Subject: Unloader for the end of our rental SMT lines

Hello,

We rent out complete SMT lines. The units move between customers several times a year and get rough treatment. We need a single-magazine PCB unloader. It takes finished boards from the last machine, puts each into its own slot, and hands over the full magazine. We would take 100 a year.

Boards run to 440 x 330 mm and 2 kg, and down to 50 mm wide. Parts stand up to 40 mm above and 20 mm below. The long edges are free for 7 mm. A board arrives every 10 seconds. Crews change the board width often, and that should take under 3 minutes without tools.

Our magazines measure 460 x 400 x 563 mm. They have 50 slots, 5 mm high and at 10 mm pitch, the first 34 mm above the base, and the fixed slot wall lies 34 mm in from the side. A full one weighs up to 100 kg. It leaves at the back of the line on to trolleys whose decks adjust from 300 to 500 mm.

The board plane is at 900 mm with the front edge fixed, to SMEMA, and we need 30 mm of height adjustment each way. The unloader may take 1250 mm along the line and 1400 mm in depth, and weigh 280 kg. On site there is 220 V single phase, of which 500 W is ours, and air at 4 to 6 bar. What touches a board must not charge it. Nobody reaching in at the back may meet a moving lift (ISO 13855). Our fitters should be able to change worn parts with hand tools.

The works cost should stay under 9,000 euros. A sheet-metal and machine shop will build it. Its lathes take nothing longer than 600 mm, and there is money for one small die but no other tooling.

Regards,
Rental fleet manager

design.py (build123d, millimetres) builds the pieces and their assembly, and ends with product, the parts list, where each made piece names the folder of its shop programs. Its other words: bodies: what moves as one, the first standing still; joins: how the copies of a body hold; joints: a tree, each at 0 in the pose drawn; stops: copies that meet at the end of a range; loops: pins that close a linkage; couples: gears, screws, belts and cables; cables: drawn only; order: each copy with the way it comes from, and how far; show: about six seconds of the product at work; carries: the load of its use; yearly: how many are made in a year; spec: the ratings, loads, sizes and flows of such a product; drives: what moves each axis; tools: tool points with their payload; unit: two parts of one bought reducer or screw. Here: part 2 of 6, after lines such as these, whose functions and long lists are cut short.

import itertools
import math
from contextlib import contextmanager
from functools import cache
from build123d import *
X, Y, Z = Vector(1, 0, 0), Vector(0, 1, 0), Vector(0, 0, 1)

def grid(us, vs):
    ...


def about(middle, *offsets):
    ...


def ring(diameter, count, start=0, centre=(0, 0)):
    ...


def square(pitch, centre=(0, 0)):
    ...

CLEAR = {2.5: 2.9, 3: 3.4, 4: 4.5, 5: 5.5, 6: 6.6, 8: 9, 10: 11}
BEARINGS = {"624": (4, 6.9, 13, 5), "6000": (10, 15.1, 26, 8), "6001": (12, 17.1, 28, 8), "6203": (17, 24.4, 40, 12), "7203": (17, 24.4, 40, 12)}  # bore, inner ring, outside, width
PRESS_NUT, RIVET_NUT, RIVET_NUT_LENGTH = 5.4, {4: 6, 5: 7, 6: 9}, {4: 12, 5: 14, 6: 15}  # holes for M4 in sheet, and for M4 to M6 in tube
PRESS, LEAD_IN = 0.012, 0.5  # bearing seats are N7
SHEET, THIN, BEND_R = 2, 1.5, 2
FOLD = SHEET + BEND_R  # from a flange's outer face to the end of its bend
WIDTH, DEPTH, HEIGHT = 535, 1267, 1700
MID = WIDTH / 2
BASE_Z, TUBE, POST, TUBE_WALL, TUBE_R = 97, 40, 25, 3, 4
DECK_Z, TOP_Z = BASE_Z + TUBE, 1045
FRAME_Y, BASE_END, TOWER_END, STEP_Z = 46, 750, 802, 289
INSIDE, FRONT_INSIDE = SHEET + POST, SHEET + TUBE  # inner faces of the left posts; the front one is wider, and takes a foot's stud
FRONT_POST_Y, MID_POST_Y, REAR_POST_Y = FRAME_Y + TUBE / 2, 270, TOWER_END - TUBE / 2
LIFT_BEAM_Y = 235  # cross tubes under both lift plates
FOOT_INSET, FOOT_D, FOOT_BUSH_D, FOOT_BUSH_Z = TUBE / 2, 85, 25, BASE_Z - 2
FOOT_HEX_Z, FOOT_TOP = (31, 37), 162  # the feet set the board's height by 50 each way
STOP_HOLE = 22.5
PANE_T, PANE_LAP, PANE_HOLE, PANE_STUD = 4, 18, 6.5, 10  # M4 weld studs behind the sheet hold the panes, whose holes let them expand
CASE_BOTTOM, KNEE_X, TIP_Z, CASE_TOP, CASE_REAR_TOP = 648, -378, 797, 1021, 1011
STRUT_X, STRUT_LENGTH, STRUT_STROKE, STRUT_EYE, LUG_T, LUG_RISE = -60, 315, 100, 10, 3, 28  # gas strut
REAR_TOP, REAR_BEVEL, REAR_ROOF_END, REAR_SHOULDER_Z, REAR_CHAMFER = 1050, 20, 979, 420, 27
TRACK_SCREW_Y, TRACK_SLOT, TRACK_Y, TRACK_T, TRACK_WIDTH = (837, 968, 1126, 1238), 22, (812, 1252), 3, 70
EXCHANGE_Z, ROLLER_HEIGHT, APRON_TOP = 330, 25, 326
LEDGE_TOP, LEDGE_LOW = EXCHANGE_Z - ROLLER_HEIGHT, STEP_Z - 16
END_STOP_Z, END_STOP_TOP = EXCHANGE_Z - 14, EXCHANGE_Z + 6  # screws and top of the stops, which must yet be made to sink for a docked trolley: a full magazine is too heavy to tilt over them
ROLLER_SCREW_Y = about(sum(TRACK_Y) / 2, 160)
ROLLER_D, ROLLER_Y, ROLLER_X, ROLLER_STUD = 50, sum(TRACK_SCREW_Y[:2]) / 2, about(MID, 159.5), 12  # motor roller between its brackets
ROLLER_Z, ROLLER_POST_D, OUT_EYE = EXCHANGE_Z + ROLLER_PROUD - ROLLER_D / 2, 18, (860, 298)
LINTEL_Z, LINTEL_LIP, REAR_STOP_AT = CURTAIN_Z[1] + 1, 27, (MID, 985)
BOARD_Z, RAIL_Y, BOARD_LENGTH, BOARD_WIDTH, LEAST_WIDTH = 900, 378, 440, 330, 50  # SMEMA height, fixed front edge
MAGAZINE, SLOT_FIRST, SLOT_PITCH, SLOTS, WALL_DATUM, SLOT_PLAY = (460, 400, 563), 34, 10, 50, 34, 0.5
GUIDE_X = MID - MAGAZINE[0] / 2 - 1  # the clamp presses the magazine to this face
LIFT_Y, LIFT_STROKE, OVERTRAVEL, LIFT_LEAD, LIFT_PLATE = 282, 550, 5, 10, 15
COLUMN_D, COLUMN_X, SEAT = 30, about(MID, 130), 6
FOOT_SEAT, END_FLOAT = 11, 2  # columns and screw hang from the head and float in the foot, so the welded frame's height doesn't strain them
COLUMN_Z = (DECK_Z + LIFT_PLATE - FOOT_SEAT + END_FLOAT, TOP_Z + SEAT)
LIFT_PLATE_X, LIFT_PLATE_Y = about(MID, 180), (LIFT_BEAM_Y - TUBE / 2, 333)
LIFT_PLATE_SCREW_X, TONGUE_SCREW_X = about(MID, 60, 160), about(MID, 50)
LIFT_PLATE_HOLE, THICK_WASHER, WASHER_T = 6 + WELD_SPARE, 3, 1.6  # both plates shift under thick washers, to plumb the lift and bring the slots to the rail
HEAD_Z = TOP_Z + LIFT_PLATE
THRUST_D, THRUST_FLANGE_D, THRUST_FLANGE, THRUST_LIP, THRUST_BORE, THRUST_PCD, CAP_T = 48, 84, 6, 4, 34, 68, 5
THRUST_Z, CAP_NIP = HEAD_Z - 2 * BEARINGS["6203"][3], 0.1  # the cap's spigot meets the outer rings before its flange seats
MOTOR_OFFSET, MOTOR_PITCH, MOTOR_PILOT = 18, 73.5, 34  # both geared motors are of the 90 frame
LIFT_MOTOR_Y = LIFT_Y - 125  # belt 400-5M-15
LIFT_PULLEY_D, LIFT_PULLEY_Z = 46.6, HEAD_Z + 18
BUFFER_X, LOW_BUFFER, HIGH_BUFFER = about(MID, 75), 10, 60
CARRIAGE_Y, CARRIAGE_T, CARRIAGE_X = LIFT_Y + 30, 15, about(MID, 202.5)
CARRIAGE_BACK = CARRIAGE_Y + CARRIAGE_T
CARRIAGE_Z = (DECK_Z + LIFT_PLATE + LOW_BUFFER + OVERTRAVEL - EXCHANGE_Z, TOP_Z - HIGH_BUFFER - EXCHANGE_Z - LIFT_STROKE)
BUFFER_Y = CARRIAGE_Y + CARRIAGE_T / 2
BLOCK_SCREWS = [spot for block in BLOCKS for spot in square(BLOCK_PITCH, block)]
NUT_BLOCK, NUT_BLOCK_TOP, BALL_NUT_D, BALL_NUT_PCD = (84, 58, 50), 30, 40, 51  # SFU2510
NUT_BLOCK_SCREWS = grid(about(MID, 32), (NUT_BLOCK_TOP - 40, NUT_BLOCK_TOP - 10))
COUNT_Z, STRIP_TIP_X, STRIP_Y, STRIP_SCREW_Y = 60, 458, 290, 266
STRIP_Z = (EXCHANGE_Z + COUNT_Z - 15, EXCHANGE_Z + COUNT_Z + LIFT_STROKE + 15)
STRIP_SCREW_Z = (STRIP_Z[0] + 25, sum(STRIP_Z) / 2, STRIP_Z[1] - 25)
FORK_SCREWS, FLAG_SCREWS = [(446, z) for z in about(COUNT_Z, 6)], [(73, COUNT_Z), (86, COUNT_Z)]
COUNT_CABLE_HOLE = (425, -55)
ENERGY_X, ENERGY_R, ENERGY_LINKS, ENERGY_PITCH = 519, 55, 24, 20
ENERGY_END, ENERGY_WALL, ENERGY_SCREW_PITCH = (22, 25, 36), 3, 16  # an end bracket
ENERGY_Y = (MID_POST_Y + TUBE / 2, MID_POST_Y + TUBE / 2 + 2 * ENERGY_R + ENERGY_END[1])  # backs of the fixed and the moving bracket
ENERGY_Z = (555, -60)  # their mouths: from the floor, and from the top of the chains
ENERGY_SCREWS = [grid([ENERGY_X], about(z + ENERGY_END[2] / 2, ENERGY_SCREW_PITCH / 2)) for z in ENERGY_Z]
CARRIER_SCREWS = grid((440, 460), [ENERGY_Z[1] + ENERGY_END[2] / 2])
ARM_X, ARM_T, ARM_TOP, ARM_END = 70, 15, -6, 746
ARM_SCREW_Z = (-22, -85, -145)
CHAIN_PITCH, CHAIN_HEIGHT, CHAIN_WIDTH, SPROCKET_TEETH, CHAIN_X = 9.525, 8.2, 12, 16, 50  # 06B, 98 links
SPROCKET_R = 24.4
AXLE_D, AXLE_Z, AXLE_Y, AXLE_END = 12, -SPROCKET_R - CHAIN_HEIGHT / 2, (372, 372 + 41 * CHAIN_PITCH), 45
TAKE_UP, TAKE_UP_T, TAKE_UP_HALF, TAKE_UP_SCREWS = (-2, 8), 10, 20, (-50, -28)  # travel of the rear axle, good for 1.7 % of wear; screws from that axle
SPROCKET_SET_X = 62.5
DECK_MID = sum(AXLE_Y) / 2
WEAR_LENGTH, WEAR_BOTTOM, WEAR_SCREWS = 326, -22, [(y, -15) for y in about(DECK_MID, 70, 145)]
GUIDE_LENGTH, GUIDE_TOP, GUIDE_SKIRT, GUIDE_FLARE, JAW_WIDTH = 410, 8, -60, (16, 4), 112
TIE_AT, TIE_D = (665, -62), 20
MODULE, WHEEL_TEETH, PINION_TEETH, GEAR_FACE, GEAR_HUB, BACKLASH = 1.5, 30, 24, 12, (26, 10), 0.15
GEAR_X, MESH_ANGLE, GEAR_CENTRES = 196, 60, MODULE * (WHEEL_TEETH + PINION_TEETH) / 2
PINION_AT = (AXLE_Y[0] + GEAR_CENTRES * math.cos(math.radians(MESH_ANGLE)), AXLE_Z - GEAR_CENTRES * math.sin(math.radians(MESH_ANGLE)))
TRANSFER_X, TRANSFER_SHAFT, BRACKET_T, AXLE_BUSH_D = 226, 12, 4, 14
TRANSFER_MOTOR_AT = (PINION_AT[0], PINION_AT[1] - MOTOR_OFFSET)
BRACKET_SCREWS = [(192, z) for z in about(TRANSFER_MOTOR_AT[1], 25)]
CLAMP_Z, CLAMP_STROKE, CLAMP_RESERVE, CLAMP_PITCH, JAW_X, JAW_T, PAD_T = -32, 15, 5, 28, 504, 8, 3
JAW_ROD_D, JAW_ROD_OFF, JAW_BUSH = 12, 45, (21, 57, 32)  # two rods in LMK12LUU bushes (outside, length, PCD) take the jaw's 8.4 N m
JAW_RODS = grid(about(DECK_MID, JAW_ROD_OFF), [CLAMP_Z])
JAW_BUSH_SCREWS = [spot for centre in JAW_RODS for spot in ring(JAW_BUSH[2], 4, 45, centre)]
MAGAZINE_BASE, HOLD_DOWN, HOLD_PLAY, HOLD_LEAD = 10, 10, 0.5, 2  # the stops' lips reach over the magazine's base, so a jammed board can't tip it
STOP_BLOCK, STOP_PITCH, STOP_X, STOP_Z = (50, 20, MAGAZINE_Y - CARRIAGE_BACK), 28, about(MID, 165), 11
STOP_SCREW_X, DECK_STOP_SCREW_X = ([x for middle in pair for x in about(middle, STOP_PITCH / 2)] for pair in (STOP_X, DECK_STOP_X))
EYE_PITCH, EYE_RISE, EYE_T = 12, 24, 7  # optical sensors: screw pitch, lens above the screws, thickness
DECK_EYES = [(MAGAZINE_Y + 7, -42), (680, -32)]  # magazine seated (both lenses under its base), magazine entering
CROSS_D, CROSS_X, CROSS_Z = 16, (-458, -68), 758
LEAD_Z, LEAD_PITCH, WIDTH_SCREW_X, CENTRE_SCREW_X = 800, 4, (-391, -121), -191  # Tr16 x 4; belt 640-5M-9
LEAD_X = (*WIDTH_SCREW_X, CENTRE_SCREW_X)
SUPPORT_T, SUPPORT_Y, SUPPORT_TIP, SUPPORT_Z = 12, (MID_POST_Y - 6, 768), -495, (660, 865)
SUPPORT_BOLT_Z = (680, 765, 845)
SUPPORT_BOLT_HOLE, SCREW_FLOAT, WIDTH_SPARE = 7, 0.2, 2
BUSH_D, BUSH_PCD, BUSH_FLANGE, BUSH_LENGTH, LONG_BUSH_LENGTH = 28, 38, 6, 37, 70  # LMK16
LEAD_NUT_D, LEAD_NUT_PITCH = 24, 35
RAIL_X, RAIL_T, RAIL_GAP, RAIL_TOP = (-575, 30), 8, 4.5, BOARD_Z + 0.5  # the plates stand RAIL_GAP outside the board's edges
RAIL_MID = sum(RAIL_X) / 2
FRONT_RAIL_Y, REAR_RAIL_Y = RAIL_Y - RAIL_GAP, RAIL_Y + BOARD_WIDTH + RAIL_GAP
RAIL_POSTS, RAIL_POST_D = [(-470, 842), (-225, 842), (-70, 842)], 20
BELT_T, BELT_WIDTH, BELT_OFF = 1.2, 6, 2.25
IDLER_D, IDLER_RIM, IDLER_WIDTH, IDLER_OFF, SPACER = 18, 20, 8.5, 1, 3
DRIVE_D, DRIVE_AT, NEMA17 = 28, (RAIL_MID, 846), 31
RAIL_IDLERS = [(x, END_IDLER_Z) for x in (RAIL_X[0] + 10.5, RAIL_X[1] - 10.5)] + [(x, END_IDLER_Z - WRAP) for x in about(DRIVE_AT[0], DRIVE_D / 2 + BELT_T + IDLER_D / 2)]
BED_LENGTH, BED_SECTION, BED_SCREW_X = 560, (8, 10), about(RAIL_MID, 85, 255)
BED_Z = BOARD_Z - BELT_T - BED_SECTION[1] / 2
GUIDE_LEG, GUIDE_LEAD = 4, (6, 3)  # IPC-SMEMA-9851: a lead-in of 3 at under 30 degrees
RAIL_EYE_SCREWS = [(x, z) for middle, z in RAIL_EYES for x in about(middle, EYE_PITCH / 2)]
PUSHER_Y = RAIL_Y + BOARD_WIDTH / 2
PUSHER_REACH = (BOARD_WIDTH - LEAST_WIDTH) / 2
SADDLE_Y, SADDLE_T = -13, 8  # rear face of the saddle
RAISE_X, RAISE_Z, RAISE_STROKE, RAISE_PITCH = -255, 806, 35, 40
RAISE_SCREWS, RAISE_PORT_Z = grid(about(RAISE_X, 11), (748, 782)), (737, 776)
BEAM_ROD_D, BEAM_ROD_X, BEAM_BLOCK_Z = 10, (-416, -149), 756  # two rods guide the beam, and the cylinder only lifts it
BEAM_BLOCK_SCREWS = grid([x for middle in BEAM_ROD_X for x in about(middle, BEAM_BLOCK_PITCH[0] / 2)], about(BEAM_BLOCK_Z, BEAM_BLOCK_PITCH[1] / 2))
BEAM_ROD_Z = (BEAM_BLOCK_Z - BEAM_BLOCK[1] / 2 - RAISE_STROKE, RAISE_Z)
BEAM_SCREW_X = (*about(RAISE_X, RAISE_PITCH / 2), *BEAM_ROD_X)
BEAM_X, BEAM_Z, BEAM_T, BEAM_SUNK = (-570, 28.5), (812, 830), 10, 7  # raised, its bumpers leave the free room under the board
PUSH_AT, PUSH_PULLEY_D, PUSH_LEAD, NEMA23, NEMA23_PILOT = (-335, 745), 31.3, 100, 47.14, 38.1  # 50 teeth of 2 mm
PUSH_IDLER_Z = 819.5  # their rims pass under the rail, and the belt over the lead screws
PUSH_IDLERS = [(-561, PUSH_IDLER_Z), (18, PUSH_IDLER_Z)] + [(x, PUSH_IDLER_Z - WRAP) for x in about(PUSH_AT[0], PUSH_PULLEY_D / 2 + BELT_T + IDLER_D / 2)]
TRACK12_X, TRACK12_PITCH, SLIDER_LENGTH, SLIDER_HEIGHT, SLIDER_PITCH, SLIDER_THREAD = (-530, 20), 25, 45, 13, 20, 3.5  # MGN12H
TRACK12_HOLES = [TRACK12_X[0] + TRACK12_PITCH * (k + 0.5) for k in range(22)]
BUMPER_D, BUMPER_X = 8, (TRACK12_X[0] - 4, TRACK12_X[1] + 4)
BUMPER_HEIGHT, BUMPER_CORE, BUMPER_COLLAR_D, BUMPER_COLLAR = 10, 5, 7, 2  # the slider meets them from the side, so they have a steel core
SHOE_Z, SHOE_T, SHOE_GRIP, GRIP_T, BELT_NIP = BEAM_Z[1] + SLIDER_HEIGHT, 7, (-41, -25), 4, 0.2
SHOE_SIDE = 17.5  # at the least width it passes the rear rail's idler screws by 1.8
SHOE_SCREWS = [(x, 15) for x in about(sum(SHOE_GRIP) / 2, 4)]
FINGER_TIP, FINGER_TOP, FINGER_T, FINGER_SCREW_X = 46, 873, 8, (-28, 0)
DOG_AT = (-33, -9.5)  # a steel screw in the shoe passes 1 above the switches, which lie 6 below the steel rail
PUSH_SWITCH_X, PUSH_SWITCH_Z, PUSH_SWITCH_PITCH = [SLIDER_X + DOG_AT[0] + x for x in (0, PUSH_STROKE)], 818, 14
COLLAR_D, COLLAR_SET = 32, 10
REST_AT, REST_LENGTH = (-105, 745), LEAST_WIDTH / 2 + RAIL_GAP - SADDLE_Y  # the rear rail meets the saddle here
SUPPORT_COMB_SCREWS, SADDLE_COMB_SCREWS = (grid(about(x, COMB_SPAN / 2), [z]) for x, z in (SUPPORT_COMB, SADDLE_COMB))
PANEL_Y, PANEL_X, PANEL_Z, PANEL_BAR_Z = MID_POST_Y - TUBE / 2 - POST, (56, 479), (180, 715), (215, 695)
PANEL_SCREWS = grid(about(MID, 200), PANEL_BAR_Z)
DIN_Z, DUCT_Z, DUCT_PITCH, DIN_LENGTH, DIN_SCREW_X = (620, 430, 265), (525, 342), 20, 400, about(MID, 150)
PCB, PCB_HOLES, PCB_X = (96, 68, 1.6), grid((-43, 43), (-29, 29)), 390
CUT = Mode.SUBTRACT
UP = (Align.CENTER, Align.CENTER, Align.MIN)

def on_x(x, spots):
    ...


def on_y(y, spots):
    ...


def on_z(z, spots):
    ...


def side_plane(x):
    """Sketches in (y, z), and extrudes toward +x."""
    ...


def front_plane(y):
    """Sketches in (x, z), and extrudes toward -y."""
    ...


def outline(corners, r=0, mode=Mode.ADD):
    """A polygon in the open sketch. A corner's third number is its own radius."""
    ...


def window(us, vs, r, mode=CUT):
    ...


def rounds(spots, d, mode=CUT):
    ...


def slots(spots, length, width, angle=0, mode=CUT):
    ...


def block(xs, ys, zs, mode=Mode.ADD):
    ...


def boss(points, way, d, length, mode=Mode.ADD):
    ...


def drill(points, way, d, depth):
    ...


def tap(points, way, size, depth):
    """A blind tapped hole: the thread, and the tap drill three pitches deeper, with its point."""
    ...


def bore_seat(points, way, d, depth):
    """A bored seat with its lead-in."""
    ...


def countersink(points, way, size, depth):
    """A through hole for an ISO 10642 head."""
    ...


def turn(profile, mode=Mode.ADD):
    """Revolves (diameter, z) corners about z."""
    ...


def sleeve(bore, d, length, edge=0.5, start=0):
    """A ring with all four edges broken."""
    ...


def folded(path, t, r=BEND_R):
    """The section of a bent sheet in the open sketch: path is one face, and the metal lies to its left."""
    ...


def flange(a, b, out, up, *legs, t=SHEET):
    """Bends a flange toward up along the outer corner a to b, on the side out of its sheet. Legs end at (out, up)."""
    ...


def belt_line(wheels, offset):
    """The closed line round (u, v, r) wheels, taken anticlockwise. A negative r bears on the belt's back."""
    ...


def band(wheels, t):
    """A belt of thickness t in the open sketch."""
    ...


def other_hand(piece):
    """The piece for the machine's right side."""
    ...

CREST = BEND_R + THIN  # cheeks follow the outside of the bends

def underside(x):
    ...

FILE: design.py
def make_lintel():
    """Shuts the shaft from the roof down to the light curtain, and carries the rear stop button."""
    y, low, roof, eaves = REAR_ROOF_END - THIN, LINTEL_Z + CREST, REAR_TOP - SHEET, REAR_TOP - REAR_BEVEL - 1
    half = [(SHEET + REAR_BEVEL - 1, roof, FOLD), (SHEET, eaves, FOLD), (SHEET, low, 0)]
    with BuildPart() as part:
        with BuildSketch(front_plane(REAR_ROOF_END)):
            outline(half + [(WIDTH - x, z, r) for x, z, r in half[::-1]])
            rounds([REAR_STOP_AT], STOP_HOLE)
        extrude(amount=THIN)
        flange((POST + 7, y, LINTEL_Z), (WIDTH - POST - 7, y, LINTEL_Z), -Z, Y, (0, LINTEL_LIP), t=THIN)
    return part.part


def make_track_ledge_left():
    with BuildPart() as part:
        with BuildSketch(front_plane(TRACK_Y[1])):
            folded([(SHEET + TRACK_WIDTH, LEDGE_TOP), (SHEET, LEDGE_TOP), (SHEET, LEDGE_LOW)], TRACK_T, TRACK_T)
        extrude(amount=TRACK_Y[1] - TRACK_Y[0])
        drill(on_x(SHEET, grid(TRACK_SCREW_Y, [STEP_Z])), X, CLEAR[5], TRACK_T)
        drill(on_z(LEDGE_TOP, grid([CHAIN_X], ROLLER_SCREW_Y)), -Z, CLEAR[5], TRACK_T)
    return part.part


def make_track_ledge_right():
    return other_hand(make_track_ledge_left())


ROLLER_POSTS, OUT_EYE_SCREWS = grid(TRACK_SCREW_Y[:2], [STEP_Z]), grid(about(OUT_EYE[0], EYE_PITCH / 2), OUT_EYE[1:])


def make_roller_bracket():
    """The roller's stud drops into the open slot, and rests on its bottom."""
    top = ROLLER_Z + 16
    with BuildPart() as part:
        with BuildSketch(side_plane(0)):
            window((TRACK_SCREW_Y[0] - 12, TRACK_SCREW_Y[1] + 12), (STEP_Z - 12, top), 5, Mode.ADD)
            slots([(ROLLER_Y, top)], 2 * (top - ROLLER_Z) + ROLLER_STUD, ROLLER_STUD + 0.4, 90)
            rounds(ROLLER_POSTS, CLEAR[5])
            rounds(OUT_EYE_SCREWS, CLEAR[3])
        extrude(amount=TRACK_T)
    return part.part


def make_backplate():
    with BuildPart() as part:
        with BuildSketch(front_plane(PANEL_Y)):
            window(PANEL_X, PANEL_Z, 5, Mode.ADD)
            rounds(PANEL_SCREWS, CLEAR[5])
            rounds(grid(DIN_SCREW_X, DIN_Z + DUCT_Z), PRESS_NUT)
        extrude(amount=SHEET)
    return part.part


def make_interface_board():
    with BuildPart() as part:
        with BuildSketch():
            Rectangle(*PCB[:2])
            rounds(PCB_HOLES, 3.2)
        extrude(amount=PCB[2])
    return part.part


# ================================================================ lift
def make_lift_foot():
    bore, _, outside, width = BEARINGS["6203"]
    top = DECK_Z + LIFT_PLATE
    with BuildPart() as part:
        with BuildSketch(Plane.XY.offset(DECK_Z)):
            window(LIFT_PLATE_X, LIFT_PLATE_Y, 10, Mode.ADD)
            rounds(grid(LIFT_PLATE_SCREW_X, [LIFT_BEAM_Y]), LIFT_PLATE_HOLE)
            rounds(grid(COLUMN_X, [LIFT_Y]), CLEAR[10])
            rounds(grid(BUFFER_X, [BUFFER_Y]), 6)
            rounds([(MID, LIFT_Y)], THRUST_BORE)
        extrude(amount=LIFT_PLATE)
        bore_seat(on_z(top, grid(COLUMN_X, [LIFT_Y])), -Z, COLUMN_D, FOOT_SEAT)
        bore_seat([(MID, LIFT_Y, top)], -Z, outside - PRESS, width)
    return part.part


def make_lift_head():
    (x0, x1), (y0, y1), (t0, t1) = LIFT_PLATE_X, LIFT_PLATE_Y, about(MID, 75)
    with BuildPart() as part:
        with BuildSketch(Plane.XY.offset(TOP_Z)):
            outline([(t0, FRAME_Y), (t1, FRAME_Y), (t1, y0), (x1, y0), (x1, y1), (x0, y1), (x0, y0), (t0, y0)], 10)
            rounds(grid(LIFT_PLATE_SCREW_X, [LIFT_BEAM_Y]) + grid(TONGUE_SCREW_X, [FRONT_POST_Y]), LIFT_PLATE_HOLE)
            rounds(grid(COLUMN_X, [LIFT_Y]), CLEAR[10])
            rounds(grid(BUFFER_X, [BUFFER_Y]), 6)
            rounds([(MID, LIFT_Y)], THRUST_D)
            rounds(ring(THRUST_PCD, 4, 45, (MID, LIFT_Y)), 5)
            slots([(MID, LIFT_MOTOR_Y)], 48, 42, 90)
            slots(square(MOTOR_PITCH, (MID + MOTOR_OFFSET, LIFT_MOTOR_Y)), 15, CLEAR[8], 90)  # the motor slides to tension the belt
        extrude(amount=LIFT_PLATE)
        bore_seat(on_z(TOP_Z, grid(COLUMN_X, [LIFT_Y])), Z, COLUMN_D, SEAT)
    return part.part


def shaft_blank(d, length, under=0.02):
    """Hardened shaft of tolerance g6, with a lead-in at both ends."""
    end = d - 2 * LEAD_IN
    turn([(0, 0), (end, 0), (d - under, LEAD_IN), (d - under, length - LEAD_IN), (end, length), (0, length)])


def ground_shaft(d, length, size, depth, both_ends=False):
    """Tapped at its upper end, or at both."""
    with BuildPart() as part:
        shaft_blank(d, length)
        tap([(0, 0, length)], -Z, size, depth)
        if both_ends:
            tap([(0, 0, 0)], Z, size, depth)
    return part.part


def make_lift_column():
    return ground_shaft(COLUMN_D, COLUMN_Z[1] - COLUMN_Z[0], 10, 25)


def make_thrust_housing():
    """Takes two 7203 bearings; z = 0 is the top of the lift head."""
    seat, floor, d = BEARINGS["6203"][2], THRUST_Z - HEAD_Z, THRUST_D - 0.04
    end = floor - THRUST_LIP
    with BuildPart() as part:
        turn([(THRUST_BORE, end), (d - 2, end), (d, end + 1), (d, 0), (THRUST_FLANGE_D, 0), (THRUST_FLANGE_D, THRUST_FLANGE - 0.5), (THRUST_FLANGE_D - 1, THRUST_FLANGE),
              (seat + 1, THRUST_FLANGE), (seat, THRUST_FLANGE - 0.5), (seat, floor), (THRUST_BORE, floor)])
        drill(on_z(0, ring(THRUST_PCD, 4, 45)), Z, CLEAR[5], THRUST_FLANGE)
    return part.part


def make_thrust_cap():
    spigot, under = BEARINGS["6203"][2] - 0.2, THRUST_FLANGE + CAP_NIP
    top = under + CAP_T
    with BuildPart() as part:
        turn([(THRUST_BORE, 0), (spigot - 1, 0), (spigot, 0.5), (spigot, under), (THRUST_FLANGE_D, under), (THRUST_FLANGE_D, top - 0.5), (THRUST_FLANGE_D - 1, top), (THRUST_BORE, top)])
        drill(on_z(under, ring(THRUST_PCD, 4, 45)), Z, CLEAR[5], CAP_T)
    return part.part


def make_index_strip():
    """A notch for each slot of the magazine, and one for the exchange level."""
    face = WIDTH - INSIDE
    first = BOARD_Z - SLOT_FIRST + COUNT_Z
    with BuildPart() as part:
        with BuildSketch(Plane.XY.offset(STRIP_Z[0])):
            folded([(face, STRIP_SCREW_Y - 10), (face, STRIP_Y + THIN), (STRIP_TIP_X, STRIP_Y + THIN)], THIN)
        extrude(amount=STRIP_Z[1] - STRIP_Z[0])
        with BuildSketch(front_plane(STRIP_Y + THIN)):
            with Locations(*[(STRIP_TIP_X, first - k * SLOT_PITCH) for k in range(SLOTS)], (STRIP_TIP_X, EXCHANGE_Z + COUNT_Z)):
                Rectangle(20, 4)
        extrude(amount=THIN, mode=CUT)
        with BuildSketch(side_plane(face - THIN)):
            slots(grid([STRIP_SCREW_Y], STRIP_SCREW_Z), 12, CLEAR[4], 90, Mode.ADD)
        extrude(amount=THIN, mode=CUT)
    return part.part


# ================================================================ carriage and platform
TAKE_UP_SPOTS = [(AXLE_Y[1] + y, AXLE_Z) for y in TAKE_UP_SCREWS]
ARM_SCREWS = grid((ARM_X + ARM_T / 2, WIDTH - ARM_X - ARM_T / 2), ARM_SCREW_Z)


def make_carriage():
    with BuildPart() as part:
        with BuildSketch(front_plane(CARRIAGE_BACK)):
            window(CARRIAGE_X, CARRIAGE_Z, 4, Mode.ADD)
            window(about(MID, 70), (52, 82), 14)
            rounds([COUNT_CABLE_HOLE], 18)
            rounds(BLOCK_SCREWS + NUT_BLOCK_SCREWS + ARM_SCREWS, CLEAR[8])
            rounds(BRACKET_SCREWS, 6)
            rounds(FLAG_SCREWS, 4)
            rounds(grid(DECK_STOP_SCREW_X, [STOP_Z]), CLEAR[4])
            rounds(FORK_SCREWS, CLEAR[3])
        extrude(amount=CARRIAGE_T)
    return part.part


def make_nut_block():
    """z = 0 is the seat of the ball nut's flange."""
    length, depth, height = NUT_BLOCK
    back = CARRIAGE_Y - LIFT_Y
    with BuildPart() as part:
        with BuildSketch():
            window(about(0, length / 2), (back - depth, back), 3, Mode.ADD)
        extrude(amount=-height)
        bore_seat([(0, 0, 0)], -Z, BALL_NUT_D, height)
        tap(on_z(0, ring(BALL_NUT_PCD, 4, 45)), -Z, 6, 13)
        tap([(x - MID, back, z - NUT_BLOCK_TOP) for x, z in NUT_BLOCK_SCREWS], -Y, 8, 18)
    return part.part


def arm(x, outward):
    """Carries a bearing of the front axle, seated from its outer face at x, and a take-up plate for the rear one."""
    _, _, outside, width = BEARINGS["6001"]
    with BuildPart() as part:
        with BuildSketch(side_plane(x)):
            outline([(CARRIAGE_BACK, CARRIAGE_Z[0]), (400, CARRIAGE_Z[0], 20), (ARM_END, -65, 10), (ARM_END, ARM_TOP, 10), (CARRIAGE_BACK, ARM_TOP)])
            outline([(385, -135), (520, -97), (520, -62), (385, -62)], 10, CUT)
            rounds([(AXLE_Y[0], AXLE_Z)], outside - 5)
            rounds(TAKE_UP_SPOTS, 6)
            rounds(WEAR_SCREWS, 5)
            rounds([TIE_AT], CLEAR[8])
        extrude(amount=ARM_T, dir=-outward)
        bore_seat([(x, AXLE_Y[0], AXLE_Z)], -outward, outside - PRESS, width)
        tap(on_y(CARRIAGE_BACK, grid([x - outward.X * ARM_T / 2], ARM_SCREW_Z)), Y, 8, 18)
    return part.part


def make_arm_left():
    with BuildPart() as part:
        add(arm(ARM_X, -X))
        drill(on_x(ARM_X, [(y, z) for middle, z in DECK_EYES for y in about(middle, EYE_PITCH / 2)]), X, CLEAR[3], ARM_T)
    return part.part


def make_arm_right():
    with BuildPart() as part:
        add(arm(WIDTH - ARM_X, X))
        drill(on_x(WIDTH - ARM_X, [(DECK_MID, CLAMP_Z), *JAW_RODS]), -X, 14, ARM_T)
        drill(on_x(WIDTH - ARM_X, square(CLAMP_PITCH, (DECK_MID, CLAMP_Z))), -X, 5, ARM_T)
        drill(on_x(WIDTH - ARM_X, JAW_BUSH_SCREWS), -X, 4, ARM_T)
    return part.part


def make_take_up_plate():
    """Carries a bearing of the rear axle, and slides on its screws to tension the chain; z = 0 lies on the arm."""
    _, _, outside, width = BEARINGS["6001"]
    spots = [(x - sum(TAKE_UP) / 2, 0) for x in TAKE_UP_SCREWS]
    with BuildPart() as part:
        with BuildSketch():
            window((spots[0][0] - 14, TAKE_UP_HALF), about(0, TAKE_UP_HALF), 8, Mode.ADD)
            slots(spots, TAKE_UP[1] - TAKE_UP[0] + CLEAR[6], CLEAR[6])
            rounds([(0, 0)], outside - 5)
        extrude(amount=TAKE_UP_T)
        bore_seat([(0, 0, 0)], Z, outside - PRESS, width)
    return part.part


def pillar(d, length, size, depth):
    """A turned distance piece, tapped at both ends."""
    with BuildPart() as part:
        turn([(0, 0), (d - 1, 0), (d, 0.5), (d, length - 0.5), (d - 1, length), (0, length)])
        tap([(0, 0, 0)], Z, size, depth)
        tap([(0, 0, length)], -Z, size, depth)
    return part.part


def make_arm_tie():
    length = WIDTH - 2 * (ARM_X + ARM_T)
    with BuildPart() as part:
        Cylinder(TIE_D / 2, length, align=UP)
        tap([(0, 0, 0)], Z, 8, 18)
        tap([(0, 0, length)], -Z, 8, 18)
    return part.part


AXLE_FLATS = [x - AXLE_END for x in (SPROCKET_SET_X, GEAR_X - GEAR_HUB[1] / 2, WIDTH - SPROCKET_SET_X)]
FLAT_DEPTH, FLAT_LENGTH = 1, 10


def make_chain_axle():
    """Flats for the set screws of both sprockets and the gear."""
    with BuildPart() as part:
        shaft_blank(AXLE_D, WIDTH - 2 * AXLE_END, 0.01)
        for z in AXLE_FLATS:
            block((AXLE_D / 2 - FLAT_DEPTH, AXLE_D), about(0, AXLE_D), about(z, FLAT_LENGTH / 2), CUT)
    return part.part


def spur_gear(teeth, bore):
    """20 degree involute with a tooth on +x; the hub lies below z = 0, with an M5 set screw along +x."""
    pitch_r = MODULE * teeth / 2
    base, root, tip = pitch_r * math.cos(math.radians(20)), pitch_r - 1.25 * MODULE, pitch_r + MODULE

    def involute(r):
        angle = math.acos(min(base / r, 1))
        return math.tan(angle) - angle

    def flank(r, middle, side):
        angle = middle + side * ((math.pi * MODULE / 2 - BACKLASH) / (2 * pitch_r) + involute(pitch_r) - involute(r))
        return r * math.cos(angle), r * math.sin(angle)

    radii = [root + (tip - root) * k / 5 for k in range(6)]
    hub_d, hub = GEAR_HUB
    with BuildPart() as part:
        with BuildSketch():
            with BuildLine():
                for k in range(teeth):
                    middle, following = math.tau * k / teeth, math.tau * (k + 1) / teeth
                    Spline(*[flank(r, middle, -1) for r in radii])
                    RadiusArc(flank(tip, middle, -1), flank(tip, middle, 1), -tip)
                    Spline(*[flank(r, middle, 1) for r in reversed(radii)])
                    RadiusArc(flank(root, middle, 1), flank(root, following, -1), -root)
            make_face()
        extrude(amount=GEAR_FACE)
        turn([(0, -hub), (hub_d - 1, -hub), (hub_d, 0.5 - hub), (hub_d, 0, 1), (hub_d + 4, 0), (hub_d + 4, 1), (0, 1)])
        drill([(0, 0, -hub)], Z, bore, hub + GEAR_FACE)
        drill([(0, 0, -hub / 2)], X, 5, hub_d)
    return part.part


def make_axle_gear():
    return spur_gear(WHEEL_TEETH, AXLE_D + 0.02)


def make_motor_pinion():
    return spur_gear(PINION_TEETH, TRANSFER_SHAFT)


def make_motor_bracket():
    """Carries the transfer motor, and a bush that holds the axle's gear in mesh."""
    y, z = TRANSFER_MOTOR_AT
    with BuildPart() as part:
        with BuildSketch(Plane.XY.offset(z - 47)):
            folded([(180, CARRIAGE_BACK), (TRANSFER_X, CARRIAGE_BACK), (TRANSFER_X, y + 47)], BRACKET_T, BRACKET_T)
        extrude(amount=AXLE_Z + 16 - z + 47)
        drill(on_y(CARRIAGE_BACK, BRACKET_SCREWS), Y, CLEAR[6], BRACKET_T)
        drill(on_x(TRANSFER_X, square(MOTOR_PITCH, TRANSFER_MOTOR_AT)), -X, CLEAR[6], BRACKET_T)
        drill(on_x(TRANSFER_X, [PINION_AT]), -X, MOTOR_PILOT + 0.5, BRACKET_T)
        drill([(TRANSFER_X, AXLE_Y[0], AXLE_Z)], -X, AXLE_BUSH_D, BRACKET_T)
    return part.part


def make_wear_strip():
    """The chain slides on its top; x = 0 lies against the arm."""
    with BuildPart() as part:
        with BuildSketch(Plane.XY.offset(WEAR_BOTTOM)):
            window((GUIDE_X - ARM_X, 0), about(0, WEAR_LENGTH / 2), 2, Mode.ADD)
        extrude(amount=-WEAR_BOTTOM - CHAIN_HEIGHT)
        drill([(0, y - DECK_MID, z) for y, z in WEAR_SCREWS], -X, CLEAR[5], ARM_X - GUIDE_X)
    return part.part


def make_side_guide():
    """Flared at both ends, and notched for the clamp's jaw; its skirt covers chain and sprockets. x = 0 is the guiding face."""
    half, (run, flare) = GUIDE_LENGTH / 2, GUIDE_FLARE
    with BuildPart() as part:
        with BuildSketch(Plane.XY.offset(GUIDE_SKIRT)):
            folded([(-flare, -half - run), (0, -half), (0, half), (-flare, half + run)], SHEET)
        extrude(amount=GUIDE_TOP - GUIDE_SKIRT)
        with BuildSketch(side_plane(-SHEET)):
            window(about(0, JAW_WIDTH / 2 + 2), (-3, GUIDE_TOP + 5), 2, Mode.ADD)
            slots([(0, CLAMP_Z)], 2 * JAW_ROD_OFF + JAW_ROD_D + 4, JAW_ROD_D + 4, mode=Mode.ADD)
            rounds([(y - DECK_MID, z) for y, z in WEAR_SCREWS], CLEAR[5], Mode.ADD)
            rounds([(DECK_MID - y, z) for y, z in CARRIER_SCREWS], 3, Mode.ADD)
        extrude(amount=SHEET, mode=CUT)
    return part.part


def make_energy_carrier():
    """Screwed to the right guide's skirt; it takes the energy chain's moving end."""
    x, y = WIDTH - GUIDE_X + SHEET, ENERGY_Y[1]
    with BuildPart() as part:
        with BuildSketch(Plane.XY.offset(ENERGY_Z[1])):
            folded([(x, CARRIER_SCREWS[1][0] + 8), (x, y), (ENERGY_X + ENERGY_END[0] / 2, y)], SHEET)
        extrude(amount=ENERGY_END[2])
        drill(on_x(x, CARRIER_SCREWS), X, CLEAR[3], SHEET)
        drill(on_y(y, ENERGY_SCREWS[1]), Y, 3, SHEET)
    return part.part


def make_clamp_jaw():
    """x = 0 lies against the end of the cylinder's rod, z = 0 on the rod's axis."""
    nose = GUIDE_X + MAGAZINE[0] + PAD_T - JAW_X
    with BuildPart() as part:
        for low, depth in ((-12, JAW_T), (-1 - CLAMP_Z, nose)):
            with BuildSketch(side_plane(0)):
                window(about(0, JAW_WIDTH / 2), (low, 11 - CLAMP_Z), 1, Mode.ADD)
            extrude(amount=depth)
        drill([(0, y, 0) for y in (-JAW_ROD_OFF, 0, JAW_ROD_OFF)], X, CLEAR[6], JAW_T)
    return part.part


JAW_ROD_X = WIDTH - ARM_X - ARM_T - JAW_BUSH[1] - CLAMP_STROKE  # its inner end, which stays in the bush with the jaw open


def make_jaw_rod():
    return ground_shaft(JAW_ROD_D, JAW_X - JAW_ROD_X, 6, 15)


def make_jaw_pad():
    with BuildPart() as part:
        with BuildSketch():
            RectangleRounded(JAW_WIDTH - 2, 9, 1)
        extrude(amount=PAD_T)
    return part.part


def make_end_stop():
    """Screwed on below the apron's edge, and reaches above it; +y is the machine's up."""
    length, height, depth = STOP_BLOCK
    with BuildPart() as part:
        with BuildSketch():
            window(about(0, length / 2), (-height / 2, END_STOP_TOP - END_STOP_Z), 3, Mode.ADD)
        extrude(amount=depth)
        tap(on_z(0, grid(about(0, STOP_PITCH / 2), [0])), Z, 4, 11.5)
    return part.part


def make_magazine_stop():
    """A stop with a lip that holds the magazine's base down; its -y is the machine's up."""
    length, height, depth = STOP_BLOCK
    under, tip = STOP_Z - MAGAZINE_BASE - HOLD_PLAY, depth + HOLD_DOWN
    with BuildPart() as part:
        with BuildSketch():
            RectangleRounded(length, height, 3)
        extrude(amount=tip)
        with BuildSketch(side_plane(0)):
            outline([(under, depth), (height, depth), (height, tip), (under - HOLD_LEAD, tip), (under, tip - HOLD_LEAD)])
        extrude(amount=length, both=True, mode=CUT)
        tap(on_z(0, grid(about(0, STOP_PITCH / 2), [0])), Z, 4, 11.5)
    return part.part


def make_limit_flag():
    with BuildPart() as part:
        with BuildSketch(front_plane(CARRIAGE_Y)):
            window((INSIDE + 3, 94), about(COUNT_Z, 10), 2, Mode.ADD)
            rounds(FLAG_SCREWS, CLEAR[4])
        extrude(amount=SHEET)
    return part.part


# ================================================================ conveyor
CROSS_SPOTS, LEAD_SPOTS = grid(CROSS_X, [CROSS_Z]), grid(LEAD_X, [LEAD_Z])
BUSH_SCREWS = [spot for centre in CROSS_SPOTS for spot in ring(BUSH_PCD, 4, 45, centre)]
SUPPORT_WINDOW = ((-130, -35), (678, 728))


def nut_screws(*screw_x):
    return [(x, LEAD_Z) for middle in screw_x for x in about(middle, LEAD_NUT_PITCH / 2)]


def support(y, inward):
    """Cantilevered from a post; shafts and bearings are seated from its inner face at y."""
    _, _, outside, width = BEARINGS["6000"]
    low, high = SUPPORT_Z
    with BuildPart() as part:
        with BuildSketch(front_plane(y)):
            outline([(0, low, 0), (0, high, 0), (SUPPORT_TIP, high), (SUPPORT_TIP, underside(SUPPORT_TIP) + low - CASE_BOTTOM), (KNEE_X, low)], 10)
            window(*SUPPORT_WINDOW, 15)
            window((-350, -170), (690, 760), 15)
            rounds(CROSS_SPOTS, CLEAR[6])
            rounds(LEAD_SPOTS, outside - 5)
        extrude(amount=SUPPORT_T, dir=-inward)
        bore_seat(on_y(y, CROSS_SPOTS), -inward, CROSS_D, SEAT)
        bore_seat(on_y(y, LEAD_SPOTS), -inward, outside - PRESS, width)
        tap(on_x(0, grid([y - inward.Y * SUPPORT_T / 2], SUPPORT_BOLT_Z)), -X, 6, 18)
    return part.part


def make_front_support():
    with BuildPart() as part:
        add(support(SUPPORT_Y[0] + SUPPORT_T, Y))
        drill(on_y(SUPPORT_Y[0], RAIL_POSTS), Y, CLEAR[6], SUPPORT_T)
        drill(on_y(SUPPORT_Y[0], SUPPORT_COMB_SCREWS), Y, 3, SUPPORT_T)
    return part.part


def make_rear_support():
    return support(SUPPORT_Y[1], -Y)


CROSS_Y = (SUPPORT_Y[0] + SUPPORT_T - SEAT, SUPPORT_Y[1] + SEAT)


def make_cross_shaft():
    return ground_shaft(CROSS_D, CROSS_Y[1] - CROSS_Y[0], 6, 17, True)


def stop_collar(length):
    """Butts on a support plate, and ends a ball bush's travel."""
    with BuildPart() as part:
        sleeve(CROSS_D + 0.02, COLLAR_D, length)
        drill([(0, 0, COLLAR_SET)], X, 6, COLLAR_D)
    return part.part


def make_front_collar():
    return stop_collar(PUSHER_Y - PUSHER_REACH + SADDLE_Y + BUSH_FLANGE - LONG_BUSH_LENGTH - SUPPORT_Y[0] - SUPPORT_T)


def make_rear_collar():
    return stop_collar(SUPPORT_Y[1] - REAR_RAIL_Y - WIDTH_SPARE + BUSH_FLANGE - BUSH_LENGTH)


def make_roller_post():
    return pillar(ROLLER_POST_D, ROLLER_X[0] - 2 * TRACK_T - SHEET, 5, 15)


def make_rail_post():
    return pillar(RAIL_POST_D, FRONT_RAIL_Y - RAIL_T - SUPPORT_Y[0] - SUPPORT_T, 6, 15)


def make_width_stop():
    with BuildPart() as part:
        turn([(0, 0), (13, 0), (14, 0.5), (14, REST_LENGTH - 1), (12, REST_LENGTH), (0, REST_LENGTH)])
        tap([(0, 0, 0)], Z, 6, 15)
    return part.part

def rail_plate(y, inward, belly):
    """Carries idlers, motor, belt bed and guide; y is its inner face, belly the corners of its lower edge."""
    left, right = RAIL_X
    with BuildPart() as part:
        with BuildSketch(front_plane(y)):
            outline([(right, 877), (right, RAIL_TOP), (left, RAIL_TOP), (left, 877), *[(x, z, 8) for x, z in belly]], 2)
            rounds([DRIVE_AT], 22.5)
            rounds(RAIL_IDLERS, 4)
            rounds(grid(BED_SCREW_X, [BED_Z]), CLEAR[4])
        extrude(amount=RAIL_T, dir=-inward)
        countersink(on_y(y, square(NEMA17, DRIVE_AT)), -inward, 3, RAIL_T)
    return part.part


def make_front_rail():
    with BuildPart() as part:
        add(rail_plate(FRONT_RAIL_Y, Y, [(-545, 820), (0, 820)]))
        drill(on_y(FRONT_RAIL_Y, RAIL_POSTS), -Y, CLEAR[6], RAIL_T)
        drill(on_y(FRONT_RAIL_Y, RAIL_EYE_SCREWS), -Y, CLEAR[3], RAIL_T)
    return part.part


def make_rear_rail():
    with BuildPart() as part:
        add(rail_plate(REAR_RAIL_Y, -Y, [(-484, 845), (-484, 732), (-42, 732), (-42, 845)]))
        with BuildSketch(front_plane(REAR_RAIL_Y + RAIL_T)):
            window((-360, -225), (752, 805), 12, Mode.ADD)
            rounds(CROSS_SPOTS, BUSH_D + 0.4, Mode.ADD)
            rounds(LEAD_SPOTS, LEAD_NUT_D + 0.6, Mode.ADD)
            rounds(BUSH_SCREWS + nut_screws(*WIDTH_SCREW_X), 4, Mode.ADD)
            rounds([REST_AT], CLEAR[6], Mode.ADD)
        extrude(amount=RAIL_T, mode=CUT)
    return part.part


GUIDE_BACK = -RAIL_GAP - RAIL_T - GUIDE_LEG
GUIDE_SECTION = [(GUIDE_BACK, -15), (GUIDE_BACK + GUIDE_LEG, -15), (GUIDE_BACK + GUIDE_LEG, RAIL_TOP - BOARD_Z), (0, RAIL_TOP - BOARD_Z), (0, 5), (3, 6.5), (3, 14), (GUIDE_BACK, 14)]
GUIDE_HOLLOW = [(GUIDE_BACK + 3, 3.5), (-5, 3.5), (-5, 11), (GUIDE_BACK + 3, 11)]
GUIDE_MOUTH = [((RAIL_X[1] - RAIL_X[0]) / 2 - k * GUIDE_LEAD[0], (k - 1) * GUIDE_LEAD[1]) for k in (-0.5, 2.5)]  # the lead-in's line, on through the lip


def make_rail_guide():
    """Extruded edge guide with a lip over the belt, and a lead-in at both ends; y = 0 is the board's edge, z = 0 its underside."""
    outer, inner = GUIDE_MOUTH
    with BuildPart() as part:
        with BuildSketch(side_plane(RAIL_X[0] - RAIL_MID)):
            outline(GUIDE_SECTION)
            outline(GUIDE_HOLLOW, mode=CUT)
        extrude(amount=RAIL_X[1] - RAIL_X[0])
        with BuildSketch():
            outline([outer, (outer[0], inner[1]), inner])
            mirror(about=Plane.YZ)
        extrude(amount=20, mode=CUT)
        drill([(x - RAIL_MID, GUIDE_BACK, BED_Z - BOARD_Z) for x in BED_SCREW_X], Y, CLEAR[4], GUIDE_LEG)
    return part.part


def make_belt_bed():
    width, height = BED_SECTION
    with BuildPart() as part:
        Box(BED_LENGTH, width, height)
        drill([(x - RAIL_MID, -width / 2, 0) for x in BED_SCREW_X], Y, 4, width)
    return part.part


def flanged(d, rim):
    """Outside of a belt pulley, from the plate outward."""
    z0, z1 = IDLER_OFF, IDLER_OFF + IDLER_WIDTH
    return [(rim, z0), (rim, z0 + 1), (d, z0 + 1), (d, z1 - 1), (rim, z1 - 1), (rim, z1)]


def make_idler():
    seat, end = BEARINGS["624"][2] - PRESS, IDLER_OFF + IDLER_WIDTH
    with BuildPart() as part:
        turn([(10, IDLER_OFF), *flanged(IDLER_D, IDLER_RIM), (seat + 0.6, end), (seat, end - 0.3), (seat, SPACER), (10, SPACER)])
    return part.part


def make_idler_spacer():
    with BuildPart() as part:
        turn([(4.2, 0), (6.5, 0), (6.5, SPACER), (4.2, SPACER)])
    return part.part


def make_drive_pulley():
    """Its M3 set screw lies sunk under the belt."""
    with BuildPart() as part:
        turn([(5, IDLER_OFF), *flanged(DRIVE_D, DRIVE_D + 3), (5, IDLER_OFF + IDLER_WIDTH)])
        drill([(0, 0, IDLER_OFF + IDLER_WIDTH / 2)], X, 3, DRIVE_D)
    return part.part


# ================================================================ pusher
def make_saddle():
    """Rides on the cross shafts and carries the beam's guides and lifting cylinder; notched for the pusher's motor."""
    n0, n1 = about(PUSH_AT[0], 33)
    with BuildPart() as part:
        with BuildSketch(front_plane(SADDLE_Y)):
            outline([(-484, 738), (KNEE_X, 662), (-250, 662), (-42, 730), (-42, 789), (-160, 789), (-160, 818), (-222, 818), (-222, 794), (n1, 794), (n1, 704), (n0, 704), (n0, 789), (-484, 789)], 6)
            window((-233, -204), (730, 783), 6)
            rounds(CROSS_SPOTS, BUSH_D + 0.4)
            rounds([(CENTRE_SCREW_X, LEAD_Z)], LEAD_NUT_D + 0.6)
            rounds(BUSH_SCREWS + nut_screws(CENTRE_SCREW_X) + RAISE_SCREWS, 4)
            rounds(BEAM_BLOCK_SCREWS, CLEAR[5])
            rounds(SADDLE_COMB_SCREWS, 3)
        extrude(amount=SADDLE_T)
    return part.part


def make_pusher_beam():
    (x0, x1), (z0, z1), (t0, t1) = BEAM_X, BEAM_Z, about(PUSH_AT[0], 38)
    low = PUSH_AT[1] - 34
    left_pad, right_pad = ([(x - 10, z0), (x - 10, RAISE_Z, 0), (x + 10, RAISE_Z, 0), (x + 10, z0)] for x in BEAM_ROD_X)
    with BuildPart() as part:
        with BuildSketch(front_plane(BEAM_T / 2)):
            outline([(x0, z0), *left_pad, (t0, z0), (t0, low), (t1, low), (t1, RAISE_Z), (RAISE_X + 32, RAISE_Z, 1), (RAISE_X + 32, z0), *right_pad, (x1, z0), (x1, z1, 0), (x0, z1, 0)], 4)
            slots([PUSH_AT], NEMA23_PILOT + 4.4, NEMA23_PILOT + 0.4, 90)
            slots(square(NEMA23, PUSH_AT), 9, 5, 90)  # the motor slides to tension the belt
            rounds(PUSH_IDLERS, 4)
            rounds([(x, PUSH_SWITCH_Z) for middle in PUSH_SWITCH_X for x in about(middle, PUSH_SWITCH_PITCH / 2)], 3)
        extrude(amount=BEAM_T)
        tap(on_z(z1, grid(TRACK12_HOLES[2::3], [0])), -Z, 3, 8)
        tap(on_z(z1, grid(BUMPER_X, [0])), -Z, 3, 5)
        drill(on_z(z1, grid(BEAM_SCREW_X, [0])), -Z, CLEAR[4], z1 - RAISE_Z)
        drill(on_z(z1, grid(BEAM_SCREW_X, [0])), -Z, 7.5, BEAM_SUNK)
    return part.part


def make_beam_rod():
    return ground_shaft(BEAM_ROD_D, BEAM_ROD_Z[1] - BEAM_ROD_Z[0], 4, 11)


BELT_TOP = PUSH_IDLER_Z + IDLER_D / 2 + BELT_T - SHOE_Z  # of the pusher's belt, from the slider's top
GRIP_Z = BELT_TOP - BELT_T + BELT_NIP


def make_finger_shoe():
    """Sits on the slider; its heel reaches down to the belt, and has a rebate for it."""
    with BuildPart() as part:
        with BuildSketch():
            window((SHOE_GRIP[0], 20), (-13.5, SHOE_SIDE), 1, Mode.ADD)
            rounds(square(SLIDER_PITCH), CLEAR[3])
            rounds(grid(FINGER_SCREW_X, [0]) + [DOG_AT], 4)
        extrude(amount=SHOE_T)
        with BuildSketch():
            window(SHOE_GRIP, (6.5, SHOE_SIDE), 1, Mode.ADD)
        extrude(amount=GRIP_Z)
        block((SHOE_GRIP[0] - 1, 0), (0, BEAM_T / 2 + BELT_OFF + BELT_WIDTH + 0.25), (GRIP_Z, BELT_TOP), CUT)
        drill(on_z(SHOE_T, SHOE_SCREWS), -Z, CLEAR[2.5], SHOE_T - GRIP_Z)
    return part.part


def make_belt_grip():
    with BuildPart() as part:
        with BuildSketch():
            window(SHOE_GRIP, (6.5, SHOE_SIDE), 1, Mode.ADD)
            rounds(SHOE_SCREWS, 2.5)
        extrude(amount=-GRIP_T)
    return part.part


def make_finger():
    """Dissipative acetal; z = 0 lies on the shoe."""
    top = FINGER_TOP - SHOE_Z - SHOE_T
    with BuildPart() as part:
        with BuildSketch(front_plane(FINGER_T / 2)):
            outline([(-38, 0), (22, 0), (FINGER_TIP, 7), (FINGER_TIP, top), (28, top), (12, 10, 6), (-38, 10)], 1.5)
        extrude(amount=FINGER_T)
        drill(on_z(0, grid(FINGER_SCREW_X, [0])), Z, CLEAR[4], 10)
    return part.part


# ================================================================ bought: fasteners and bearings
HEADS = {  # diameter, height, key
    "ISO4762": {2.5: (4.5, 2.5, 2), 3: (5.5, 3, 2.5), 4: (7, 4, 3), 5: (8.5, 5, 4), 6: (10, 6, 5), 8: (13, 8, 6), 10: (16, 10, 8)},
    "ISO7380": {3: (5.7, 1.65, 2), 4: (7.6, 2.2, 2.5), 5: (9.5, 2.75, 3), 6: (10.5, 3.3, 4)},
    "ISO10642": {3: (6.72, 0, 2), 4: (8.96, 0, 2.5)},
    "ISO4026": {3: (3, 0, 1.5), 4: (4, 0, 2), 5: (5, 0, 2.5), 6: (6, 0, 3)},
}


@cache
def make_screw(standard, d, length):
    head, height, key = HEADS[standard][d]
    top = {"ISO4762": [(d, 0), (head, 0), (head, 0.9 * height), (0.9 * head, height)],
           "ISO7380": [(d, 0), (head, 0), (head, 0.15 * height), (0.9 * head, 0.4 * height), (0.42 * head, height)],
           "ISO10642": [(d, (d - head) / 2), (head, 0)],
           "ISO4026": [(d, 0)]}[standard]
    with BuildPart() as part:
        turn([(0, -length), (0.76 * d, -length), (d, 0.12 * d - length), *top, (0, height)])
        with BuildSketch(Plane.XY.offset(height)):
            RegularPolygon(key / 2, 6, major_radius=False)
        extrude(amount=-0.55 * (height or 0.8 * d), mode=CUT)
    return part.part


def hex_nut(bore, flats, height):
    with BuildPart() as part:
        with BuildSketch():
            RegularPolygon(flats / 2, 6, major_radius=False)
            Circle(bore / 2, mode=CUT)
        extrude(amount=height)
    return part.part


def make_lock_nut_m6():
    with BuildPart() as part:
        add(hex_nut(6, 10, 5.2))
        turn([(6, 5.2), (9.4, 5.2), (8, 7), (6, 7)])
    return part.part


def make_flange_nut():
    with BuildPart() as part:
        add(hex_nut(4, 7, 4.4))
        turn([(4, 0), (12, 0), (12, 0.7), (6.8, 1.6), (4, 1.6)])
        turn([(4, 4.4), (6.6, 4.4), (5.6, 5.6), (4, 5.6)])
    return part.part


def make_weld_stud():
    with BuildPart() as part:
        turn([(0, 0), (5.5, 0), (5.5, 0.8), (4, 0.8), (4, PANE_STUD - 0.5), (3, PANE_STUD), (0, PANE_STUD)])
    return part.part


def make_press_nut():
    with BuildPart() as part:
        turn([(4, -0.9), (PRESS_NUT, -0.9), (PRESS_NUT, 0), (7.9, 0), (7.9, 2), (4, 2)])
    return part.part


def make_rivet_nut(size):
    d, length = RIVET_NUT[size], RIVET_NUT_LENGTH[size]
    with BuildPart() as part:
        turn([(size + 0.6, 0), (d, 0), (d, -length), (size, -length), (size, 1.5 * size - length), (size + 0.6, 1.5 * size - length)])
    return part.part


def make_strut_pin():
    """ISO 7379; the shoulder stands on z = 0."""
    with BuildPart() as part:
        turn([(0, -11), (5, -11), (6, -10.5), (6, 0), (7.98, 0), (7.98, STRUT_EYE), (13, STRUT_EYE), (13, STRUT_EYE + 5.5), (0, STRUT_EYE + 5.5)])
        with BuildSketch(Plane.XY.offset(STRUT_EYE + 5.5)):
            RegularPolygon(2, 6, major_radius=False)
        extrude(amount=-3.3, mode=CUT)
    return part.part


def make_axle_bush():
    with BuildPart() as part:
        turn([(AXLE_D + 0.08, -BRACKET_T), (AXLE_BUSH_D, -BRACKET_T), (AXLE_BUSH_D, 0), (20, 0), (20, 1), (AXLE_D + 0.08, 1)])
    return part.part


def plain_ring(bore, d, height):
    with BuildPart() as part:
        turn([(bore, 0), (d, 0), (d, height), (bore, height)])
    return part.part


def race(number, d):
    return [(d, 3.5), (d - 2.5, 5), (d - 2.5, 7), (d, 8.5)] if number == "6203" else []


def make_inner_ring(number):
    bore, shoulder, _, width = BEARINGS[number]
    with BuildPart() as part:
        turn([(bore, 0), (shoulder, 0), *race(number, shoulder), (shoulder, width), (bore, width)])
    return part.part


def make_outer_ring(number):
    """With its balls and shields, which lie a little below the faces."""
    _, shoulder, d, width = BEARINGS[number]
    gap, land = shoulder + 0.1, d - (d - shoulder) * 0.45
    with BuildPart() as part:
        turn([(gap, 0.3), (land, 0.3), (land, 0), (d - 0.6, 0), (d, 0.3), (d, width - 0.3), (d - 0.6, width), (land, width), (land, width - 0.3), (gap, width - 0.3), *race(number, gap)[::-1]])
    return part.part


def make_buffer(d, height, size, stud):
    with BuildPart() as part:
        turn([(0, -stud), (size, -stud), (size, 0), (d, 0), (d, height, d / 10), (0, height)])
    return part.part


def make_bumper_core():
    """The steel pin of a sleeved stop pin: an M3 stud, a collar that seats on the beam, and a socket for a 2.5 key."""
    with BuildPart() as part:
        turn([(0, -4), (3, -4), (3, 0), (BUMPER_COLLAR_D, 0), (BUMPER_COLLAR_D, BUMPER_COLLAR), (BUMPER_CORE, BUMPER_COLLAR), (BUMPER_CORE, BUMPER_HEIGHT), (0, BUMPER_HEIGHT)])
        with BuildSketch(Plane.XY.offset(BUMPER_HEIGHT)):
            RegularPolygon(2.5 / 2, 6, major_radius=False)
        extrude(amount=-2, mode=CUT)
    return part.part


def make_bumper():
    """The polyurethane sleeve that is bonded to the pin."""
    with BuildPart() as part:
        turn([(BUMPER_CORE, BUMPER_COLLAR), (BUMPER_D, BUMPER_COLLAR), (BUMPER_D, BUMPER_HEIGHT, 0.3), (BUMPER_CORE, BUMPER_HEIGHT)])
    return part.part


def make_door_pad():
    with BuildPart() as part:
        boss([(0, 0, 0)], -Z, 10, 3)
    return part.part


def make_foot():
    low, high = FOOT_HEX_Z
    with BuildPart() as part:
        turn([(0, 0), (FOOT_D, 0), (FOOT_D, 13, 2), (30, low), (16, low), (16, FOOT_TOP - 1), (14, FOOT_TOP), (0, FOOT_TOP)])
        with BuildSketch(Plane.XY.offset(low)):
            RegularPolygon(12, 6, major_radius=False)
        extrude(amount=high - low)
    return part.part


# ================================================================ bought: motors and transmission
def frame_size(side, z0, z1, corner, x=0):
    with BuildSketch(Plane.XY.offset(z0)) as section:
        outline([(x + u * side / 2, v * side / 2) for u, v in ((-1, -1), (1, -1), (1, 1), (-1, 1))], corner)
    extrude(section.sketch, amount=z1 - z0)


def make_stepper(side, length, pitch, size, pilot, shaft):
    """Its face is z = 0; the plug looks toward -y."""
    with BuildPart() as part:
        frame_size(side, -9, 0, 4)
        frame_size(side - 1, 9 - length, -9, 8)
        frame_size(side, -length, 9 - length, 4)
        boss([(0, 0, 0)], Z, pilot, 1.8)
        block((-8, 8), (-side / 2 - 5, 0), (1 - length, 8 - length))
        drill([(0, 0, 2)], -Z, shaft + 0.06, length - 4)
        drill(on_z(0, square(pitch)), -Z, size, 8)
    return part.part


def make_gearmotor(gearhead, motor, size, shaft, brake=0):
    """The output shaft lies on z, the motor offset along +x."""
    side, offset, end = 90, MOTOR_OFFSET, -gearhead - motor
    with BuildPart() as part:
        frame_size(side, -gearhead - 8, 0, 6, offset)
        boss([(offset, 0, -gearhead)], -Z, side - 8, motor)
        with BuildSketch(Plane.XY.offset(end + 8)):
            with Locations((offset, 0)), PolarLocations(side / 2 - 4, 20):
                Rectangle(6, 3)
        extrude(amount=motor - 16)
        if brake:
            boss([(offset, 0, end)], -Z, side - 4, brake)
        block((offset + side / 2 - 8, offset + side / 2 + 22), (-22, 22), (end + 15, end + 65))  # terminal box
        boss([(0, 0, 0)], Z, MOTOR_PILOT, 3)
        drill([(0, 0, 3)], -Z, shaft + 0.06, gearhead)
        drill(on_z(0, square(MOTOR_PITCH, (offset, 0))), -Z, size, 20)
    return part.part


KEY, KEY_LENGTH = 5, 20  # DIN 6885 A


def keyway(d, z):
    with BuildSketch(side_plane(d / 2 - 3)) as pocket:
        slots([(0, z)], KEY_LENGTH, KEY, 90, Mode.ADD)
    extrude(pocket.sketch, amount=4, mode=CUT)


def make_key():
    with BuildPart() as part:
        with BuildSketch(side_plane(0)):
            slots([(0, 0)], KEY_LENGTH, KEY, 90, Mode.ADD)
        extrude(amount=KEY)
    return part.part


def make_motor_shaft(d, inside, length, flat=0, key_z=0):
    with BuildPart() as part:
        turn([(0, -inside), (d - 0.01, -inside), (d - 0.01, length - 0.4), (d - 0.8, length), (0, length)])
        if key_z:
            keyway(d, key_z)
        else:
            block((d / 2 - flat, d), (-d, d), (4, length), CUT)
    return part.part


def make_timing_pulley(d, teeth, width, bore, hub_d, hub, size, keyed=False):
    """Flanged; the teeth lie above z = 0 and any hub below. The set screw lies along +x, in the hub or sunk under the belt."""
    with BuildPart() as part:
        with BuildSketch():
            Circle(d / 2)
            rounds(ring(d - 0.4, teeth), 1.7 * d / teeth)
        extrude(amount=width)
        boss([(0, 0, 0), (0, 0, width - 1)], Z, d + 5, 1)
        if hub:
            boss([(0, 0, 0)], -Z, hub_d, hub)
        drill([(0, 0, -hub)], Z, bore, hub + width)
        drill([(0, 0, -hub / 2 if hub else width / 2)], X, size, d)
        if keyed:
            block((0, bore / 2 + 2.3), about(0, KEY / 2 + 0.01), (-hub, width), CUT)
    return part.part


def make_belt(wheels, t, width):
    with BuildPart() as part:
        with BuildSketch():
            band(wheels, t)
        extrude(amount=width)
    return part.part


def wrapped(idlers, drive, d):
    """Over both end idlers, and down between the wrap idlers round the drive pulley."""
    left, right, wrap_left, wrap_right = idlers
    r = IDLER_D / 2
    return [(*right, r), (*left, r), (*wrap_left, -r), (*drive, d / 2), (*wrap_right, -r)]


TOOTH_R = SPROCKET_R + CHAIN_HEIGHT / 2 - 1


def make_chain():
    span = AXLE_Y[1] - AXLE_Y[0]
    wheels = [(u, 0, SPROCKET_R - CHAIN_HEIGHT / 2) for u in (span / 2, -span / 2)]
    with BuildPart() as part:
        with BuildSketch():
            band(wheels, CHAIN_HEIGHT)
            rounds(grid([CHAIN_PITCH * k - span / 2 for k in range(1, 41)], about(0, SPROCKET_R)), 3.3)
        extrude(amount=CHAIN_WIDTH / 2, both=True)
        with BuildSketch():
            add(belt_line(wheels, CHAIN_HEIGHT - 1))
        extrude(amount=3, both=True, mode=CUT)
    return part.part


def make_sprocket():
    """The hub points along +z, and ends on the bearing's inner ring."""
    end = ARM_X - CHAIN_X
    with BuildPart() as part:
        with BuildSketch():
            Circle(TOOTH_R)
            rounds(ring(2 * SPROCKET_R, SPROCKET_TEETH), 6.4)
            rounds(ring(2 * TOOTH_R + 1, SPROCKET_TEETH), 8.4)
        extrude(amount=2.65, both=True)
        turn([(0, 0), (30, 0), (30, end - 2), (16.5, end - 2), (16.5, end), (0, end)])
        drill([(0, 0, -3)], Z, AXLE_D + 0.02, end + 3)
        drill([(0, 0, SPROCKET_SET_X - CHAIN_X)], X, 5, 15)
    return part.part


SCREW_KEY_Z = LIFT_PULLEY_Z + 21


def make_ball_screw():
    """Rolled 25 x 10, with machined ends; z is the machine's."""
    low, top = DECK_Z + LIFT_PLATE + END_FLOAT, LIFT_PULLEY_Z + 34
    with BuildPart() as part:
        turn([(0, low - 16), (16, low - 16), (17, low - 15.5), (17, low), (22, low), (22, low + 8), (25, low + 10), (25, THRUST_Z - 12), (22, THRUST_Z - 10), (22, THRUST_Z),
              (17, THRUST_Z), (17, LIFT_PULLEY_Z - 0.5), (16, LIFT_PULLEY_Z), (13.99, LIFT_PULLEY_Z), (13.99, top - 0.5), (13, top), (0, top)])
        keyway(14, SCREW_KEY_Z)
    return part.part
